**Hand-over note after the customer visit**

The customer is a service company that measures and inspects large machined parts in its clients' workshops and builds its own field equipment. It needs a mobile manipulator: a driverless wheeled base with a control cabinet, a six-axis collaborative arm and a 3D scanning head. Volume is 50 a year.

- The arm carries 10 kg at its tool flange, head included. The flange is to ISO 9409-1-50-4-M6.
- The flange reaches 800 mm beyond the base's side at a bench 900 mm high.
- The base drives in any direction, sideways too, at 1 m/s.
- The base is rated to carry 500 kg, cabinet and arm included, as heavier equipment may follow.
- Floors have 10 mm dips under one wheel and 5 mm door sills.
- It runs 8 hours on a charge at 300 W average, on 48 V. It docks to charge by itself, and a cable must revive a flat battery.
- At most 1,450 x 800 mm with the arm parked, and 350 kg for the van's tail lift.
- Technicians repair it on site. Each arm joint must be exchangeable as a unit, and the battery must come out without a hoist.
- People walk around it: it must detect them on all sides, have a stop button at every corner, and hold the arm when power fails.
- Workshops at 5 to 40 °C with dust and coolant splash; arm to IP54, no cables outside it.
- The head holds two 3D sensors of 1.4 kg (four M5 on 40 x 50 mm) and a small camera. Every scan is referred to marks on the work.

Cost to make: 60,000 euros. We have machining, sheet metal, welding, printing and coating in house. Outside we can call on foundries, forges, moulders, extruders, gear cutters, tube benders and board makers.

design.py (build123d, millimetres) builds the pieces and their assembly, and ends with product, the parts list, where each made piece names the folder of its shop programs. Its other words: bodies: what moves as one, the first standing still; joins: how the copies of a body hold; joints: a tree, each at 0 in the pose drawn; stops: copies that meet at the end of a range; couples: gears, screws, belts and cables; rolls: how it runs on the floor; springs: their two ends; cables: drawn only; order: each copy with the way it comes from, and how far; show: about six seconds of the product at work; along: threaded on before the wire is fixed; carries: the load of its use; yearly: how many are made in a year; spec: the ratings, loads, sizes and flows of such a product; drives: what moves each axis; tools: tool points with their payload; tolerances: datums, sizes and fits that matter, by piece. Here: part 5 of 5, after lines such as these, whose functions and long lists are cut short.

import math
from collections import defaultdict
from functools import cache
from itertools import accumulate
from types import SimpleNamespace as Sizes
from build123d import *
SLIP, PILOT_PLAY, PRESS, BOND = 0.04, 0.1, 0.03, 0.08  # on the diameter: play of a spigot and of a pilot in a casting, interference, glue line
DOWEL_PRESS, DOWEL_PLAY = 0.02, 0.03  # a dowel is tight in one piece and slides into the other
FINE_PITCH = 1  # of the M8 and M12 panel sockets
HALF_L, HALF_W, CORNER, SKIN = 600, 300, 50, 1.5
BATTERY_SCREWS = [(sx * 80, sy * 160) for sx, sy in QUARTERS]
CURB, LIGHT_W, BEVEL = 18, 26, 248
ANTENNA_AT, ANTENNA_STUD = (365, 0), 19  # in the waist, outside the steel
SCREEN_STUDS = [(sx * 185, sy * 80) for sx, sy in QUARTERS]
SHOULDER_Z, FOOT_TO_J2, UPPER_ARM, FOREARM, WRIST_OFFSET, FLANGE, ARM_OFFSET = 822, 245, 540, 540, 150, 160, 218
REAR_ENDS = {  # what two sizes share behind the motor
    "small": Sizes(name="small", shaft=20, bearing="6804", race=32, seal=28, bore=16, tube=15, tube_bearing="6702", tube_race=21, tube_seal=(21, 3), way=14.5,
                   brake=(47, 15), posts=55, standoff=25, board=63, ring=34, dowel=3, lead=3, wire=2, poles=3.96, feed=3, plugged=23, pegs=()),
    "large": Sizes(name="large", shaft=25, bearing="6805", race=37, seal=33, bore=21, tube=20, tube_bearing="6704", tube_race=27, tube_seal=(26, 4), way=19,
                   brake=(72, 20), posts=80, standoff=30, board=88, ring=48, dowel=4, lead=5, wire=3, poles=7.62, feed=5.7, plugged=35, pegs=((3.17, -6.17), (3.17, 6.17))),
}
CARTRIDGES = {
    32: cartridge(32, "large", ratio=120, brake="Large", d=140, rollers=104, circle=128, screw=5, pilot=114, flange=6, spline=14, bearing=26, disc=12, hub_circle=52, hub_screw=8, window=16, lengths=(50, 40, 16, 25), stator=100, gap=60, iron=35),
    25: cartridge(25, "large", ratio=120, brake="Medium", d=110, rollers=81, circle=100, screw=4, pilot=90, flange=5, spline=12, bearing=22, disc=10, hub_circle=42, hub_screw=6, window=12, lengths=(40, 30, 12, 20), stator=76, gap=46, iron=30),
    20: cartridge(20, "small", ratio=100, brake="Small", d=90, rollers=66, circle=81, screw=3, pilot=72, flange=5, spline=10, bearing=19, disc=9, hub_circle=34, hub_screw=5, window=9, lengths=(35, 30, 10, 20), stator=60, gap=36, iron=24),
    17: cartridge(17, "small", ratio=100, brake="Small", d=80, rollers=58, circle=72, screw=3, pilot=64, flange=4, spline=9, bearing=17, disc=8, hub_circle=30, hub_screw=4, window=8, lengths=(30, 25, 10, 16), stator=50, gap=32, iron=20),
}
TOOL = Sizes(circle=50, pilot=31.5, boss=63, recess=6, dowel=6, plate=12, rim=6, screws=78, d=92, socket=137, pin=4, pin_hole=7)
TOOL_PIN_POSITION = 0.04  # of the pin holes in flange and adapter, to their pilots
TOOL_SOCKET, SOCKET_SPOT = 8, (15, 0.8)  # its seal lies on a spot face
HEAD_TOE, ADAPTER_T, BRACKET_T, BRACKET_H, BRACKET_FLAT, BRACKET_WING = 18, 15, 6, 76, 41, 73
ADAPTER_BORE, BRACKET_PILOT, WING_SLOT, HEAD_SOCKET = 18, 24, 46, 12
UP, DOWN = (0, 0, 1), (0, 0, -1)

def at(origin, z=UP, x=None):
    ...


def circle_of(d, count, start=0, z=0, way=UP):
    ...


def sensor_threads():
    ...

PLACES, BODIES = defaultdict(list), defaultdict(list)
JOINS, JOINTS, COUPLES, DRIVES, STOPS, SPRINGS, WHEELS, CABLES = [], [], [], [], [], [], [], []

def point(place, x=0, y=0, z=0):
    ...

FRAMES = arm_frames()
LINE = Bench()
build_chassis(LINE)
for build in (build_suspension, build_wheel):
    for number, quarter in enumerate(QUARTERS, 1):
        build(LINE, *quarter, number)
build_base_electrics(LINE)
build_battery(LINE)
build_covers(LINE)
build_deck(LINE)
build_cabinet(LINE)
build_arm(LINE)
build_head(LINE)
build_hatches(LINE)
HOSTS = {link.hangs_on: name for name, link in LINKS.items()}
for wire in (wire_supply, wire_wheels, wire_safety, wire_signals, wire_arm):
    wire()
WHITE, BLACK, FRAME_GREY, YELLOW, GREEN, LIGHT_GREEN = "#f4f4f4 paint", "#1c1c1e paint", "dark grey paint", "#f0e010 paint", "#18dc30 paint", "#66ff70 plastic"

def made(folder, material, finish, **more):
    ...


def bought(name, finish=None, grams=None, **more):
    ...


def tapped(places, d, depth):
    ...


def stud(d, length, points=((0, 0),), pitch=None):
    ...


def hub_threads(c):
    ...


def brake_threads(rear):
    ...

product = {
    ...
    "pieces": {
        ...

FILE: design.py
        "Lock cam": bought("cranked spring cam for a 19 mm cam lock", "zinc steel", 10),
        "Cam washer": bought("large washer ISO 7093 M4", "zinc steel", 1),
        "End bumper": bought("two-channel safety edge on its rail, bent, 900 long", "black rubber", 900),
        "Button screw M4x8, thread lock": bought("ISO7380 M4x8"),
        "Side bumper": bought("two-channel safety edge on its rail, 935 long, the rail notched for two wheels", "black rubber", 900),
        "Button screw M4x10, thread lock": bought("ISO7380 M4x10"),
        "Deck": made("deck", "mild steel S235", WHITE),
        "Spring seat": made("spring_seat", "aluminium 6061-T6", "aluminium"),
        "Button screw M8x20, thread lock": bought("ISO7380 M8x20"),
        "Button screw M8x25, thread lock": bought("ISO7380 M8x25"),
        "Scanner bracket": made("scanner_bracket", "aluminium 5052-H32", "aluminium"),
        "Laser scanner": bought("safety laser scanner 275 degrees, 24 V 4 W, with Ethernet", "black plastic", 700, threads=tapped(circle_of(50, 3, 270, 0, DOWN), 5, 9)),
        "Screw M5x10, thread lock": bought("ISO4762 M5x10", "blackened steel"),
        "Screw M4x8, thread lock": bought("ISO4762 M4x8", "blackened steel"),
        "Small sleeve": bought("silicone sleeve 3.5 x 4.5 x 11", "grey rubber", 0.1, material="silicone"),
        "Lamp": bought("green LED module 24 V 0.7 W", "white plastic", 3),
        "Corner light": made("corner_light", "resin", LIGHT_GREEN),
        "Tapping screw 2.9x13": bought("TAPPING 2.9x13"),
        "Side light": made("side_light", "resin", LIGHT_GREEN),
        "End light": made("end_light", "resin", LIGHT_GREEN),
        "Cover standoff": bought("hexagon standoff M4 x 16.5, male and female", "zinc steel", 5, threads=stud(4, 4) + tapped([Pos(0, 0, CURB - SKIN)], 4, 8)),
        "Top cover": made("top_cover", "aluminium 5052-H32", WHITE),
        "Antenna": bought("WLAN puck antenna 2.4 and 5 GHz, for a 19 mm hole", "black plastic", 45, threads=stud(ANTENNA_STUD, 10)),
        "Cable duct": made("cable_duct", "aluminium 6063-T6", BLACK),
        "Waist spacer": made("waist_spacer", "free-cutting steel 11SMnPb30", "blackened steel"),
        "Cabinet floor": made("cabinet_floor", "aluminium 6061-T6", WHITE),
        "Pedestal foot": made("pedestal_foot", "mild steel S235", FRAME_GREY),
        "Pedestal side": made("pedestal_side", "mild steel S235", FRAME_GREY),
        "Pedestal rib": made("pedestal_rib", "mild steel S235", FRAME_GREY),
        "Pedestal top": made("pedestal_top", "mild steel S235", FRAME_GREY),
        "Gusset": made("gusset", "mild steel S235", FRAME_GREY),
        "Hatch rest": made("hatch_rest", "mild steel S235", FRAME_GREY),
        "Dowel 8x20": bought("ISO2338 8x20"),
        "Screw M10x90, thread lock": bought("ISO4762 M10x90", "blackened steel"),
        "Screw M10x80, thread lock": bought("ISO4762 M10x80", "blackened steel"),
        "Arm controller": bought("arm controller 48 V DC 70 A, with six fused outputs behind two safety contactors, lasting logic supply, safe brake supply, two safe torque off outputs, "
                                 "isolated 24 V tool port, braking chopper, safe stop inputs and a safe output for the folded arm", BLACK, 9000),
        "Screw M5x12, thread lock": bought("ISO4762 M5x12", "blackened steel"),
        "Vision computer": bought("vision computer 24 V 60 W", "aluminium", 3500),
        "Fan": bought("fan 120 mm 24 V 3 W with filter and finger guard", "black plastic", 160),
        "Screw M4x35": bought("ISO4762 M4x35", "blackened steel"),
        "Rear cabinet end": made("rear_cabinet_end", "steel DC01", WHITE),
        "Cabinet side": made("cabinet_side", "steel DC01", WHITE),
        "Front cabinet end": made("front_cabinet_end", "steel DC01", WHITE),
        "Ball corner": made("ball_corner", "steel DC01", WHITE),
        "Hoop": made("hoop", "mild steel S235", WHITE),
        "Sill": made("sill", "mild steel S235", WHITE),
        "Screen well": made("screen_well", "steel DC01", "grey paint"),
        "Screen frame": made("screen_frame", "aluminium 5052-H32", "#1f6fd0 paint"),
        "Button screw M3x6": bought("ISO7380 M3x6"),
        "Touch screen": bought("15.6 inch touch panel computer 24 V 25 W", "dark grey plastic", 3500, threads=stud(4, 12, SCREEN_STUDS)),
        "Display": bought("15.6 inch touch panel computer 24 V 25 W", "#0a0e14 plastic", 250),
        "Nut M4": bought("ISO4032 M4"),
        "Saddle guard": made("saddle_guard", "PA12", YELLOW),
        "Earth stud": bought("earth stud M4", "brass", 6, threads=stud(4, 6)),
        "Foot": made("foot", "aluminium 6061-T6", BLACK),
        "Screw M8x30, thread lock": bought("ISO4762 M8x30", "blackened steel"),
        "Motor housing 32": made("motor_housing_32", "aluminium 6061-T6", "aluminium"),
        "Stator 32": bought("frameless servo motor 48 V 900 W, 100 x 35", "copper", 1130),
        "Bearing 6805 inner": bought("BEARING 6805"),
        "Bearing 6805 outer": bought("BEARING 6805"),
        "Rotor shaft 32": made("rotor_shaft_32", "alloy steel 42CrMo4", "steel"),
        "Rotor 32": bought("frameless servo motor 48 V 900 W, 100 x 35", "blackened steel", 385),
        "Rear cap 32": made("rear_cap_32", "aluminium 6061-T6", "aluminium"),
        "Large brake": bought("spring-applied brake 48 V 3.5 N m", "blackened steel", 420, threads=brake_threads(REAR_ENDS["large"])),
        "Large brake disc": bought("spring-applied brake 48 V 3.5 N m", "steel", 40),
        "Large standoff": bought("hexagon standoff M3 x 30, male and female", "brass", 6, threads=stud(3, 8) + tapped([Pos(0, 0, 30)], 3, 8)),
        "Large wave spring": bought("bearing preload wave spring for a 37 bore, 90 N at 2 high", "steel", 1, material="spring steel", flexible=True),
        "Large shaft seal": bought("shaft seal 25 x 33 x 4", "black rubber", 2, material="rubber FKM"),
        "Large tube seal": bought("shaft seal 20 x 26 x 4", "black rubber", 1, material="rubber FKM"),
        "Large encoder hub": made("large_encoder_hub", "aluminium 6061-T6", "aluminium"),
        "Bearing 6704 inner": bought("sealed ball bearing 6704, 20 x 27 x 4", "steel", 2.5),
        "Bearing 6704 outer": bought("sealed ball bearing 6704, 20 x 27 x 4", "steel", 3.5),
        "Large motor encoder ring": bought("magnetic encoder ring 30 x 48", "dark grey plastic", 17),
        "Circular spline 32": bought("strain wave reducer size 32, 120:1, with crossed roller output bearing", "steel", 1000),
        "Output bearing outer 32": bought("strain wave reducer size 32, 120:1, with crossed roller output bearing", "steel", 1000),
        "Output bearing inner 32": bought("strain wave reducer size 32, 120:1, with crossed roller output bearing", "steel", 610, threads=hub_threads(CARTRIDGES[32])),
        "Flexspline 32": bought("strain wave reducer size 32, 120:1, with crossed roller output bearing", "steel", 98),
        "Wave generator 32": bought("strain wave reducer size 32, 120:1, with crossed roller output bearing", "steel", 250),
        "Screw M5x40, thread lock": bought("ISO4762 M5x40", "blackened steel"),
        "Cable tube 32": made("cable_tube_32", "stainless steel 303", "stainless steel"),
        "Large output encoder ring": bought("absolute magnetic encoder ring 20 x 48", "dark grey plastic", 22),

        "Large encoder reader": bought("two-track encoder read head for 48 mm rings, with a self-powered turn counter, 3.3 V", "green plastic", 4),
        "Screw M2x10, thread lock": bought("ISO4762 M2x10", "blackened steel"),
        "Large driver board": made("large_driver_board", "FR4", "blue plastic"),
        "Dowel 4x12": bought("ISO2338 4x12"),
        "Screw M5x50, thread lock": bought("ISO4762 M5x50", "blackened steel"),
        "J1 ring": made("j1_ring", "PA12", GREEN),
        "Shoulder": made("shoulder", "aluminium A356", WHITE),
        "Torque disc 32": made("torque_disc_32", "aluminium 7075-T6", "aluminium"),
        "Torque gauge 32": bought("full bridge of silicon strain gauges on a flexible ring, size 32", "#b8762a plastic", 2),
        "Screw M5x16, thread lock": bought("ISO4762 M5x16", "blackened steel"),
        "Lip seal 32": bought("lip seal 140 x 147 x 5", "black rubber", 7, material="rubber NBR"),
        "Screw M8x25, thread lock": bought("ISO4762 M8x25", "blackened steel"),
        "Upper arm": made("upper_arm", "aluminium A356", WHITE),
        "Motor housing 25": made("motor_housing_25", "aluminium 6061-T6", "aluminium"),
        "Stator 25": bought("frameless servo motor 48 V 600 W, 76 x 30", "copper", 585),
        "Rotor shaft 25": made("rotor_shaft_25", "alloy steel 42CrMo4", "steel"),
        "Rotor 25": bought("frameless servo motor 48 V 600 W, 76 x 30", "blackened steel", 150),
        "Rear cap 25": made("rear_cap_25", "aluminium 6061-T6", "aluminium"),
        "Medium brake": bought("spring-applied brake 48 V 1.6 N m", "blackened steel", 420, threads=brake_threads(REAR_ENDS["large"])),
        "Medium brake disc": bought("spring-applied brake 48 V 1.6 N m", "steel", 40),
        "Circular spline 25": bought("strain wave reducer size 25, 120:1, with crossed roller output bearing", "steel", 500),
        "Output bearing outer 25": bought("strain wave reducer size 25, 120:1, with crossed roller output bearing", "steel", 450),
        "Output bearing inner 25": bought("strain wave reducer size 25, 120:1, with crossed roller output bearing", "steel", 330, threads=hub_threads(CARTRIDGES[25])),
        "Flexspline 25": bought("strain wave reducer size 25, 120:1, with crossed roller output bearing", "steel", 57),
        "Wave generator 25": bought("strain wave reducer size 25, 120:1, with crossed roller output bearing", "steel", 120),
        "Screw M4x30, thread lock": bought("ISO4762 M4x30", "blackened steel"),
        "Cable tube 25": made("cable_tube_25", "stainless steel 303", "stainless steel"),
        "Screw M4x40, thread lock": bought("ISO4762 M4x40", "blackened steel"),
        "Elbow": made("elbow", "aluminium A356", WHITE),
        "Torque disc 25": made("torque_disc_25", "aluminium 7075-T6", "aluminium"),
        "Torque gauge 25": bought("full bridge of silicon strain gauges on a flexible ring, size 25", "#b8762a plastic", 2),
        "Screw M4x12, thread lock": bought("ISO4762 M4x12", "blackened steel"),
        "Lip seal 25": bought("lip seal 110 x 117 x 5", "black rubber", 6, material="rubber NBR"),
        "Screw M6x20, thread lock": bought("ISO4762 M6x20", "blackened steel"),
        "Motor housing 20": made("motor_housing_20", "aluminium 6061-T6", "aluminium"),
        "Stator 20": bought("frameless servo motor 48 V 200 W, 60 x 24", "copper", 265),
        "Bearing 6804 inner": bought("BEARING 6804"),
        "Bearing 6804 outer": bought("BEARING 6804"),
        "Rotor shaft 20": made("rotor_shaft_20", "alloy steel 42CrMo4", "steel"),
        "Rotor 20": bought("frameless servo motor 48 V 200 W, 60 x 24", "blackened steel", 72),
        "Rear cap 20": made("rear_cap_20", "aluminium 6061-T6", "aluminium"),
        "Small brake": bought("spring-applied brake 48 V 0.6 N m", "blackened steel", 130, threads=brake_threads(REAR_ENDS["small"])),
        "Small brake disc": bought("spring-applied brake 48 V 0.6 N m", "steel", 16),
        "Small standoff": bought("hexagon standoff M3 x 25, male and female", "brass", 6, threads=stud(3, 8) + tapped([Pos(0, 0, 25)], 3, 8)),
        "Small wave spring": bought("bearing preload wave spring for a 32 bore, 90 N at 2 high", "steel", 1, material="spring steel", flexible=True),
        "Small shaft seal": bought("shaft seal 20 x 28 x 4", "black rubber", 2, material="rubber FKM"),
        "Small tube seal": bought("shaft seal 15 x 21 x 3", "black rubber", 1, material="rubber FKM"),
        "Small encoder hub": made("small_encoder_hub", "aluminium 6061-T6", "aluminium"),
        "Bearing 6702 inner": bought("sealed ball bearing 6702, 15 x 21 x 4", "steel", 1.4),
        "Bearing 6702 outer": bought("sealed ball bearing 6702, 15 x 21 x 4", "steel", 2),
        "Small motor encoder ring": bought("magnetic encoder ring 24 x 34", "dark grey plastic", 7),
        "Circular spline 20": bought("strain wave reducer size 20, 100:1, with crossed roller output bearing", "steel", 300),
        "Output bearing outer 20": bought("strain wave reducer size 20, 100:1, with crossed roller output bearing", "steel", 260),
        "Output bearing inner 20": bought("strain wave reducer size 20, 100:1, with crossed roller output bearing", "steel", 190, threads=hub_threads(CARTRIDGES[20])),
        "Flexspline 20": bought("strain wave reducer size 20, 100:1, with crossed roller output bearing", "steel", 36),
        "Wave generator 20": bought("strain wave reducer size 20, 100:1, with crossed roller output bearing", "steel", 70),
        "Screw M3x30, thread lock": bought("ISO4762 M3x30", "blackened steel"),
        "Cable tube 20": made("cable_tube_20", "stainless steel 303", "stainless steel"),
        "Small output encoder ring": bought("absolute magnetic encoder ring 15 x 34", "dark grey plastic", 11),
        "Small encoder reader": bought("two-track encoder read head for 34 mm rings, with a self-powered turn counter, 3.3 V", "green plastic", 4),
        "Small driver board": made("small_driver_board", "FR4", "blue plastic"),
        "Dowel 3x12": bought("ISO2338 3x12"),
        "Screw M3x35, thread lock": bought("ISO4762 M3x35", "blackened steel"),
        "J4 ring": made("j4_ring", "PA12", GREEN),
        "Forearm": made("forearm", "aluminium A356", WHITE),
        "Torque disc 20": made("torque_disc_20", "aluminium 7075-T6", "aluminium"),
        "Torque gauge 20": bought("full bridge of silicon strain gauges on a flexible ring, size 20", "#b8762a plastic", 2),
        "Screw M3x10, thread lock": bought("ISO4762 M3x10", "blackened steel"),
        "Lip seal 20": bought("lip seal 90 x 97 x 5", "black rubber", 4, material="rubber NBR"),
        "Screw M5x20, thread lock": bought("ISO4762 M5x20", "blackened steel"),
        "Motor housing 17": made("motor_housing_17", "aluminium 6061-T6", "aluminium"),
        "Stator 17": bought("frameless servo motor 48 V 150 W, 50 x 20", "copper", 152),
        "Rotor shaft 17": made("rotor_shaft_17", "alloy steel 42CrMo4", "steel"),
        "Rotor 17": bought("frameless servo motor 48 V 150 W, 50 x 20", "blackened steel", 39),
        "Rear cap 17": made("rear_cap_17", "aluminium 6061-T6", "aluminium"),
        "Circular spline 17": bought("strain wave reducer size 17, 100:1, with crossed roller output bearing", "steel", 220),
        "Output bearing outer 17": bought("strain wave reducer size 17, 100:1, with crossed roller output bearing", "steel", 180),
        "Output bearing inner 17": bought("strain wave reducer size 17, 100:1, with crossed roller output bearing", "steel", 120, threads=hub_threads(CARTRIDGES[17])),
        "Flexspline 17": bought("strain wave reducer size 17, 100:1, with crossed roller output bearing", "steel", 23),
        "Wave generator 17": bought("strain wave reducer size 17, 100:1, with crossed roller output bearing", "steel", 45),
        "Screw M3x25, thread lock": bought("ISO4762 M3x25", "blackened steel"),
        "Cable tube 17": made("cable_tube_17", "stainless steel 303", "stainless steel"),
        "Wrist": made("wrist", "aluminium A356", WHITE),
        "Torque disc 17": made("torque_disc_17", "aluminium 7075-T6", "aluminium"),
        "Torque gauge 17": bought("full bridge of silicon strain gauges on a flexible ring, size 17", "#b8762a plastic", 2),
        "Lip seal 17": bought("lip seal 80 x 87 x 5", "black rubber", 4, material="rubber NBR"),
        "Screw M4x16, thread lock": bought("ISO4762 M4x16", "blackened steel"),
        "J6 ring": made("j6_ring", "PA12", GREEN),
        "Flange housing": made("flange_housing", "aluminium 6061-T6", BLACK),
        "Data coupler": bought("in-line plug and socket for single-pair Ethernet, 7 x 20", "black plastic", 2),
        "Shoulder gasket": made("shoulder_gasket", "foam", "grey rubber"),
        "Shoulder cover": made("shoulder_cover", "PA12", WHITE),
        "Screw M4x10, thread lock": bought("ISO4762 M4x10", "blackened steel"),
        "Status light": made("status_light", "resin", LIGHT_GREEN),
        "Lower arm gasket": made("lower_arm_gasket", "foam", "grey rubber"),
        "Lower arm cover": made("lower_arm_cover", "PA12", WHITE),
        "Upper arm gasket": made("upper_arm_gasket", "foam", "grey rubber"),
        "Upper arm cover": made("upper_arm_cover", "PA12", WHITE),
        "Elbow gasket": made("elbow_gasket", "foam", "grey rubber"),
        "Elbow cover": made("elbow_cover", "PA12", WHITE),
        "Forearm gasket": made("forearm_gasket", "foam", "grey rubber"),
        "Forearm cover": made("forearm_cover", "PA12", WHITE),
        "Wrist gasket": made("wrist_gasket", "foam", "grey rubber"),
        "Wrist cover": made("wrist_cover", "PA12", WHITE),
        "Tool socket": bought("sealed tool socket M8, 4 poles, 30 V 3 A, with an M8 x 1 body", "chrome", 8, threads=stud(TOOL_SOCKET, 15, pitch=FINE_PITCH)),
        "Tool flange": made("tool_flange", "steel C45", "blackened steel"),
        "Head socket, thread lock": bought("sealed M12 socket for single-pair Ethernet and 60 V 4 A, with an M12 x 1 body", "chrome", 14, threads=stud(HEAD_SOCKET, 12, pitch=FINE_PITCH)),
        "Dowel 6x28": bought("ISO2338 6x28"),
        "Head adapter": made("head_adapter", "aluminium 6061-T6", BLACK),
        "Head bracket": made("head_bracket", "aluminium 5052-H32", "#3a3a38 paint"),
        "3D sensor": bought("structured-light 3D sensor 48 V 20 W, single-pair Ethernet", "#1c1ce0 paint", 1400, threads=tapped(sensor_threads(), 5, 9)),
        "Camera plate": made("camera_plate", "aluminium 5052-H32", "#3a3a38 paint"),
        "Wrist camera": bought("board camera 5 V 1 W", "aluminium", 30),
        "Screw M3x16, thread lock": bought("ISO4762 M3x16", "blackened steel"),
        "Screw M6x30, thread lock": bought("ISO4762 M6x30", "blackened steel"),
        "Hatch": made("hatch", "aluminium 5052-H32", WHITE),
        "Pull": bought("snap-in flush pull 120 x 58", "black plastic", 25, material="PA6"),
        "Battery tray": made("battery_tray", "mild steel S235", "zinc steel"),
        "Battery": bought("LiFePO4 battery 48 V 50 Ah with protection board, thermistors, charge counter and CAN port", "#2b4a7a paint", 22000, threads=tapped([at((*p, 0), DOWN) for p in BATTERY_SCREWS], 6, 12)),
        "Button screw M6x12, thread lock": bought("ISO7380 M6x12"),
    },
    "tolerances": {
        "Tool flange": {"general": "ISO 2768-mK", "datums": [[-TOOL.circle / 2, 0, FLANGE], [TOOL.pilot / 2, 0, FLANGE - TOOL.recess / 2]],
                        "features": [{"at": [TOOL.pilot / 2, 0, FLANGE - TOOL.recess / 2], "size": "H7", "position": TOOL_PIN_POSITION},
                                     {"at": [TOOL.circle / 2, 0, FLANGE - TOOL.pin_hole / 2], "d": TOOL.dowel, "size": "H7", "position": TOOL_PIN_POSITION}]},
        "Head adapter": {"general": "ISO 2768-mK", "datums": [[-TOOL.circle / 2, 0, 0], [(TOOL.pilot - SLIP) / 2, 0, -2]],
                         "features": [{"at": [(TOOL.pilot - SLIP) / 2, 0, -2], "size": "h7", "position": TOOL_PIN_POSITION},
                                      {"at": [TOOL.circle / 2, 0, ADAPTER_T / 2], "d": TOOL.dowel + DOWEL_PLAY, "size": "H7", "position": TOOL_PIN_POSITION}]},
    },
    "bodies": BODIES,
    "joins": JOINS,
    "joints": JOINTS,
    "stops": STOPS,
    "couples": COUPLES,
    "springs": SPRINGS,
    "drives": DRIVES,
    "rolls": {"along": [1, 0, 0], "wheels": WHEELS},  # it also runs sideways and turns on the spot
    "tools": [{"on": "Tool flange-1", "at": point(FRAMES["Flange"], z=FLANGE), "payload_kg": 10}],  # the arm's rating at its flange; the head as drawn takes 4 kg of it
    "carries": [{"on": ["Cabinet floor-1"], "newtons": 3700}],  # what cabinet and arm, 123 kg, leave of the base's 500 kg
    # 48 V, 125 A: battery (50 Ah), isolator and main fuse, in red and black single cores of 16 mm2; from there two branches.
    #   The safety controller lets either the base drive, while the arm controller reports the arm folded in, or the arm work, so 70 A is the most that lasts and 125 A the peak.
    #   The battery's board reports charge, current, cell voltages, temperature and faults to the navigation controller (CAN, purple), which docks at 20 % and closes
    #   the charge relay only while the board allows it.
    #   Wheels, 60 A and 120 A peak: two contactors in series, distributor, four wheel drivers (25 A each) and the braking chopper (15 A), all orange.
    #   Each wheel driver feeds its gearmotor and brake (orange) and reads its encoder (green); their bus is purple.
    #   Fuse block, ahead of the contactors: arm controller (80 A), converter (10 A), charge relay (40 A) and charge socket (30 A).
    #   The socket is always on the battery, so a cable charger wakes a flat one and feeds the controls; the docking contacts are dead until the relay closes at the dock.
    # 24 V, 10 A: converter, started by the key switch; grey cables to the safety controller, the wheel drivers' logic and brakes, the navigation controller
    #   (lamps, speaker, depth camera, antenna, charge relay), the network switch (blue to both scanners and all controllers) and the vision computer (screen, fans).
    #   Key switch, buttons, lamps, speaker and fans each hang on a red and a black core. One fan blows in, the other out.
    #   The cabinet's floor, the pedestal and the shell are each bonded to the arm controller by a wire and a stud.
    # 48 V to the arm's motors, behind the arm controller's two contactors: a fused pair of PTFE cores to each board, whose 0 V core is never switched.
    #   J1 and J2 (25 A) and J3 (20 A) have cores of 2.5 mm2 in Mega-Fit plugs; J4 (7.5 A), J5 and J6 (5 A) have 0.75 mm2, 1.8 across, in Micro-Fit plugs. One core to a pole.
    # 48 V ahead of those contactors, in the control cable (green, six cores of 0.25 mm2), which runs from board to board:
    #   logic (1 A fuse; always on), brakes (2 A; through a safety relay), torque off 1 and 2 (through a safety relay each), and the CAN pair, which is terminated
    #   in the arm controller and by the switch on J6's board. Torque off 1 cuts the gate drivers' supply and torque off 2 blocks the upper gates, without the processor.
    #   A brake opens only with both the safety relay and its board's transistor. Each board reads back both channels and its brake's coil, and all are tried before each start.
    #   Each board drives its motor (three PTFE wires) and its brake (yellow), and reads both encoder rings (grey) and the torque bridge (white);
    #   the arm controller checks that bridge against the motor's current, and one ring against the other.
    # The tool socket has a cable of its own (grey) from the arm controller's isolated port: 24 V, 1.5 A, and RS-485. So has the head's supply (black; 48 V, 2 A fuse).
    #   The head's data pair (blue) has a coupler in each link and a socket in the flange; cores that pass a board are parted beside it too
    # Stop circuit, yellow, two channels, to the safety controller: two scanners, four bumper strips and four stop buttons; from it to the wheel drivers and the arm controller.
    #   A scanner or bumper: the drives ramp down, the brakes' supply is cut, and 0.1 s later both torque off channels open; every controller stays alive and the job can go on.
    #   A stop button: the same, and after 0.6 s the two wheel contactors and the two in the arm controller drop.
    #   One blue button resets. While the other is held, the brakes' supply alone comes back and the brakes chosen on the screen are let go, those of the arm in short
    #   pulses, so that base or arm can be pushed away with the motors dead.
    #   A plug in the charge socket opens its pilot contacts, which keeps the wheels' torque off and their brakes shut. The chopper's thermal contact drops the wheel contactors.
    # Signal cables are drawn as one line each, whatever their cores, and without their plugs and ties
    "cables": CABLES,
    "order": LINE.steps,  # each cable is laid and plugged before the cover over it goes on
    "show": [
        {"move": {"roll": 400}, "seconds": 1},
        {"move": {"J1": -100, "J2": -35, "J3": -20}, "seconds": 1.2},
        {"move": {"J4": 90, "J5": -70, "J6": 120}, "seconds": 1},
        {"move": {"J1": 95, "J2": -20, "J3": -5, "J6": -110}, "seconds": 1.8},
        {"move": {"J1": 0, "J2": 0, "J3": 0, "J4": 0, "J5": 0, "J6": 0}, "seconds": 1.1},
        {"move": {"roll": 0}, "seconds": 0.9},
    ],
    "spec": {"grams": 300000, "volts": 48, "watts": 300, "run_hours": 8, "mates": [["Tool flange-1", "PCD 50"]]},
}
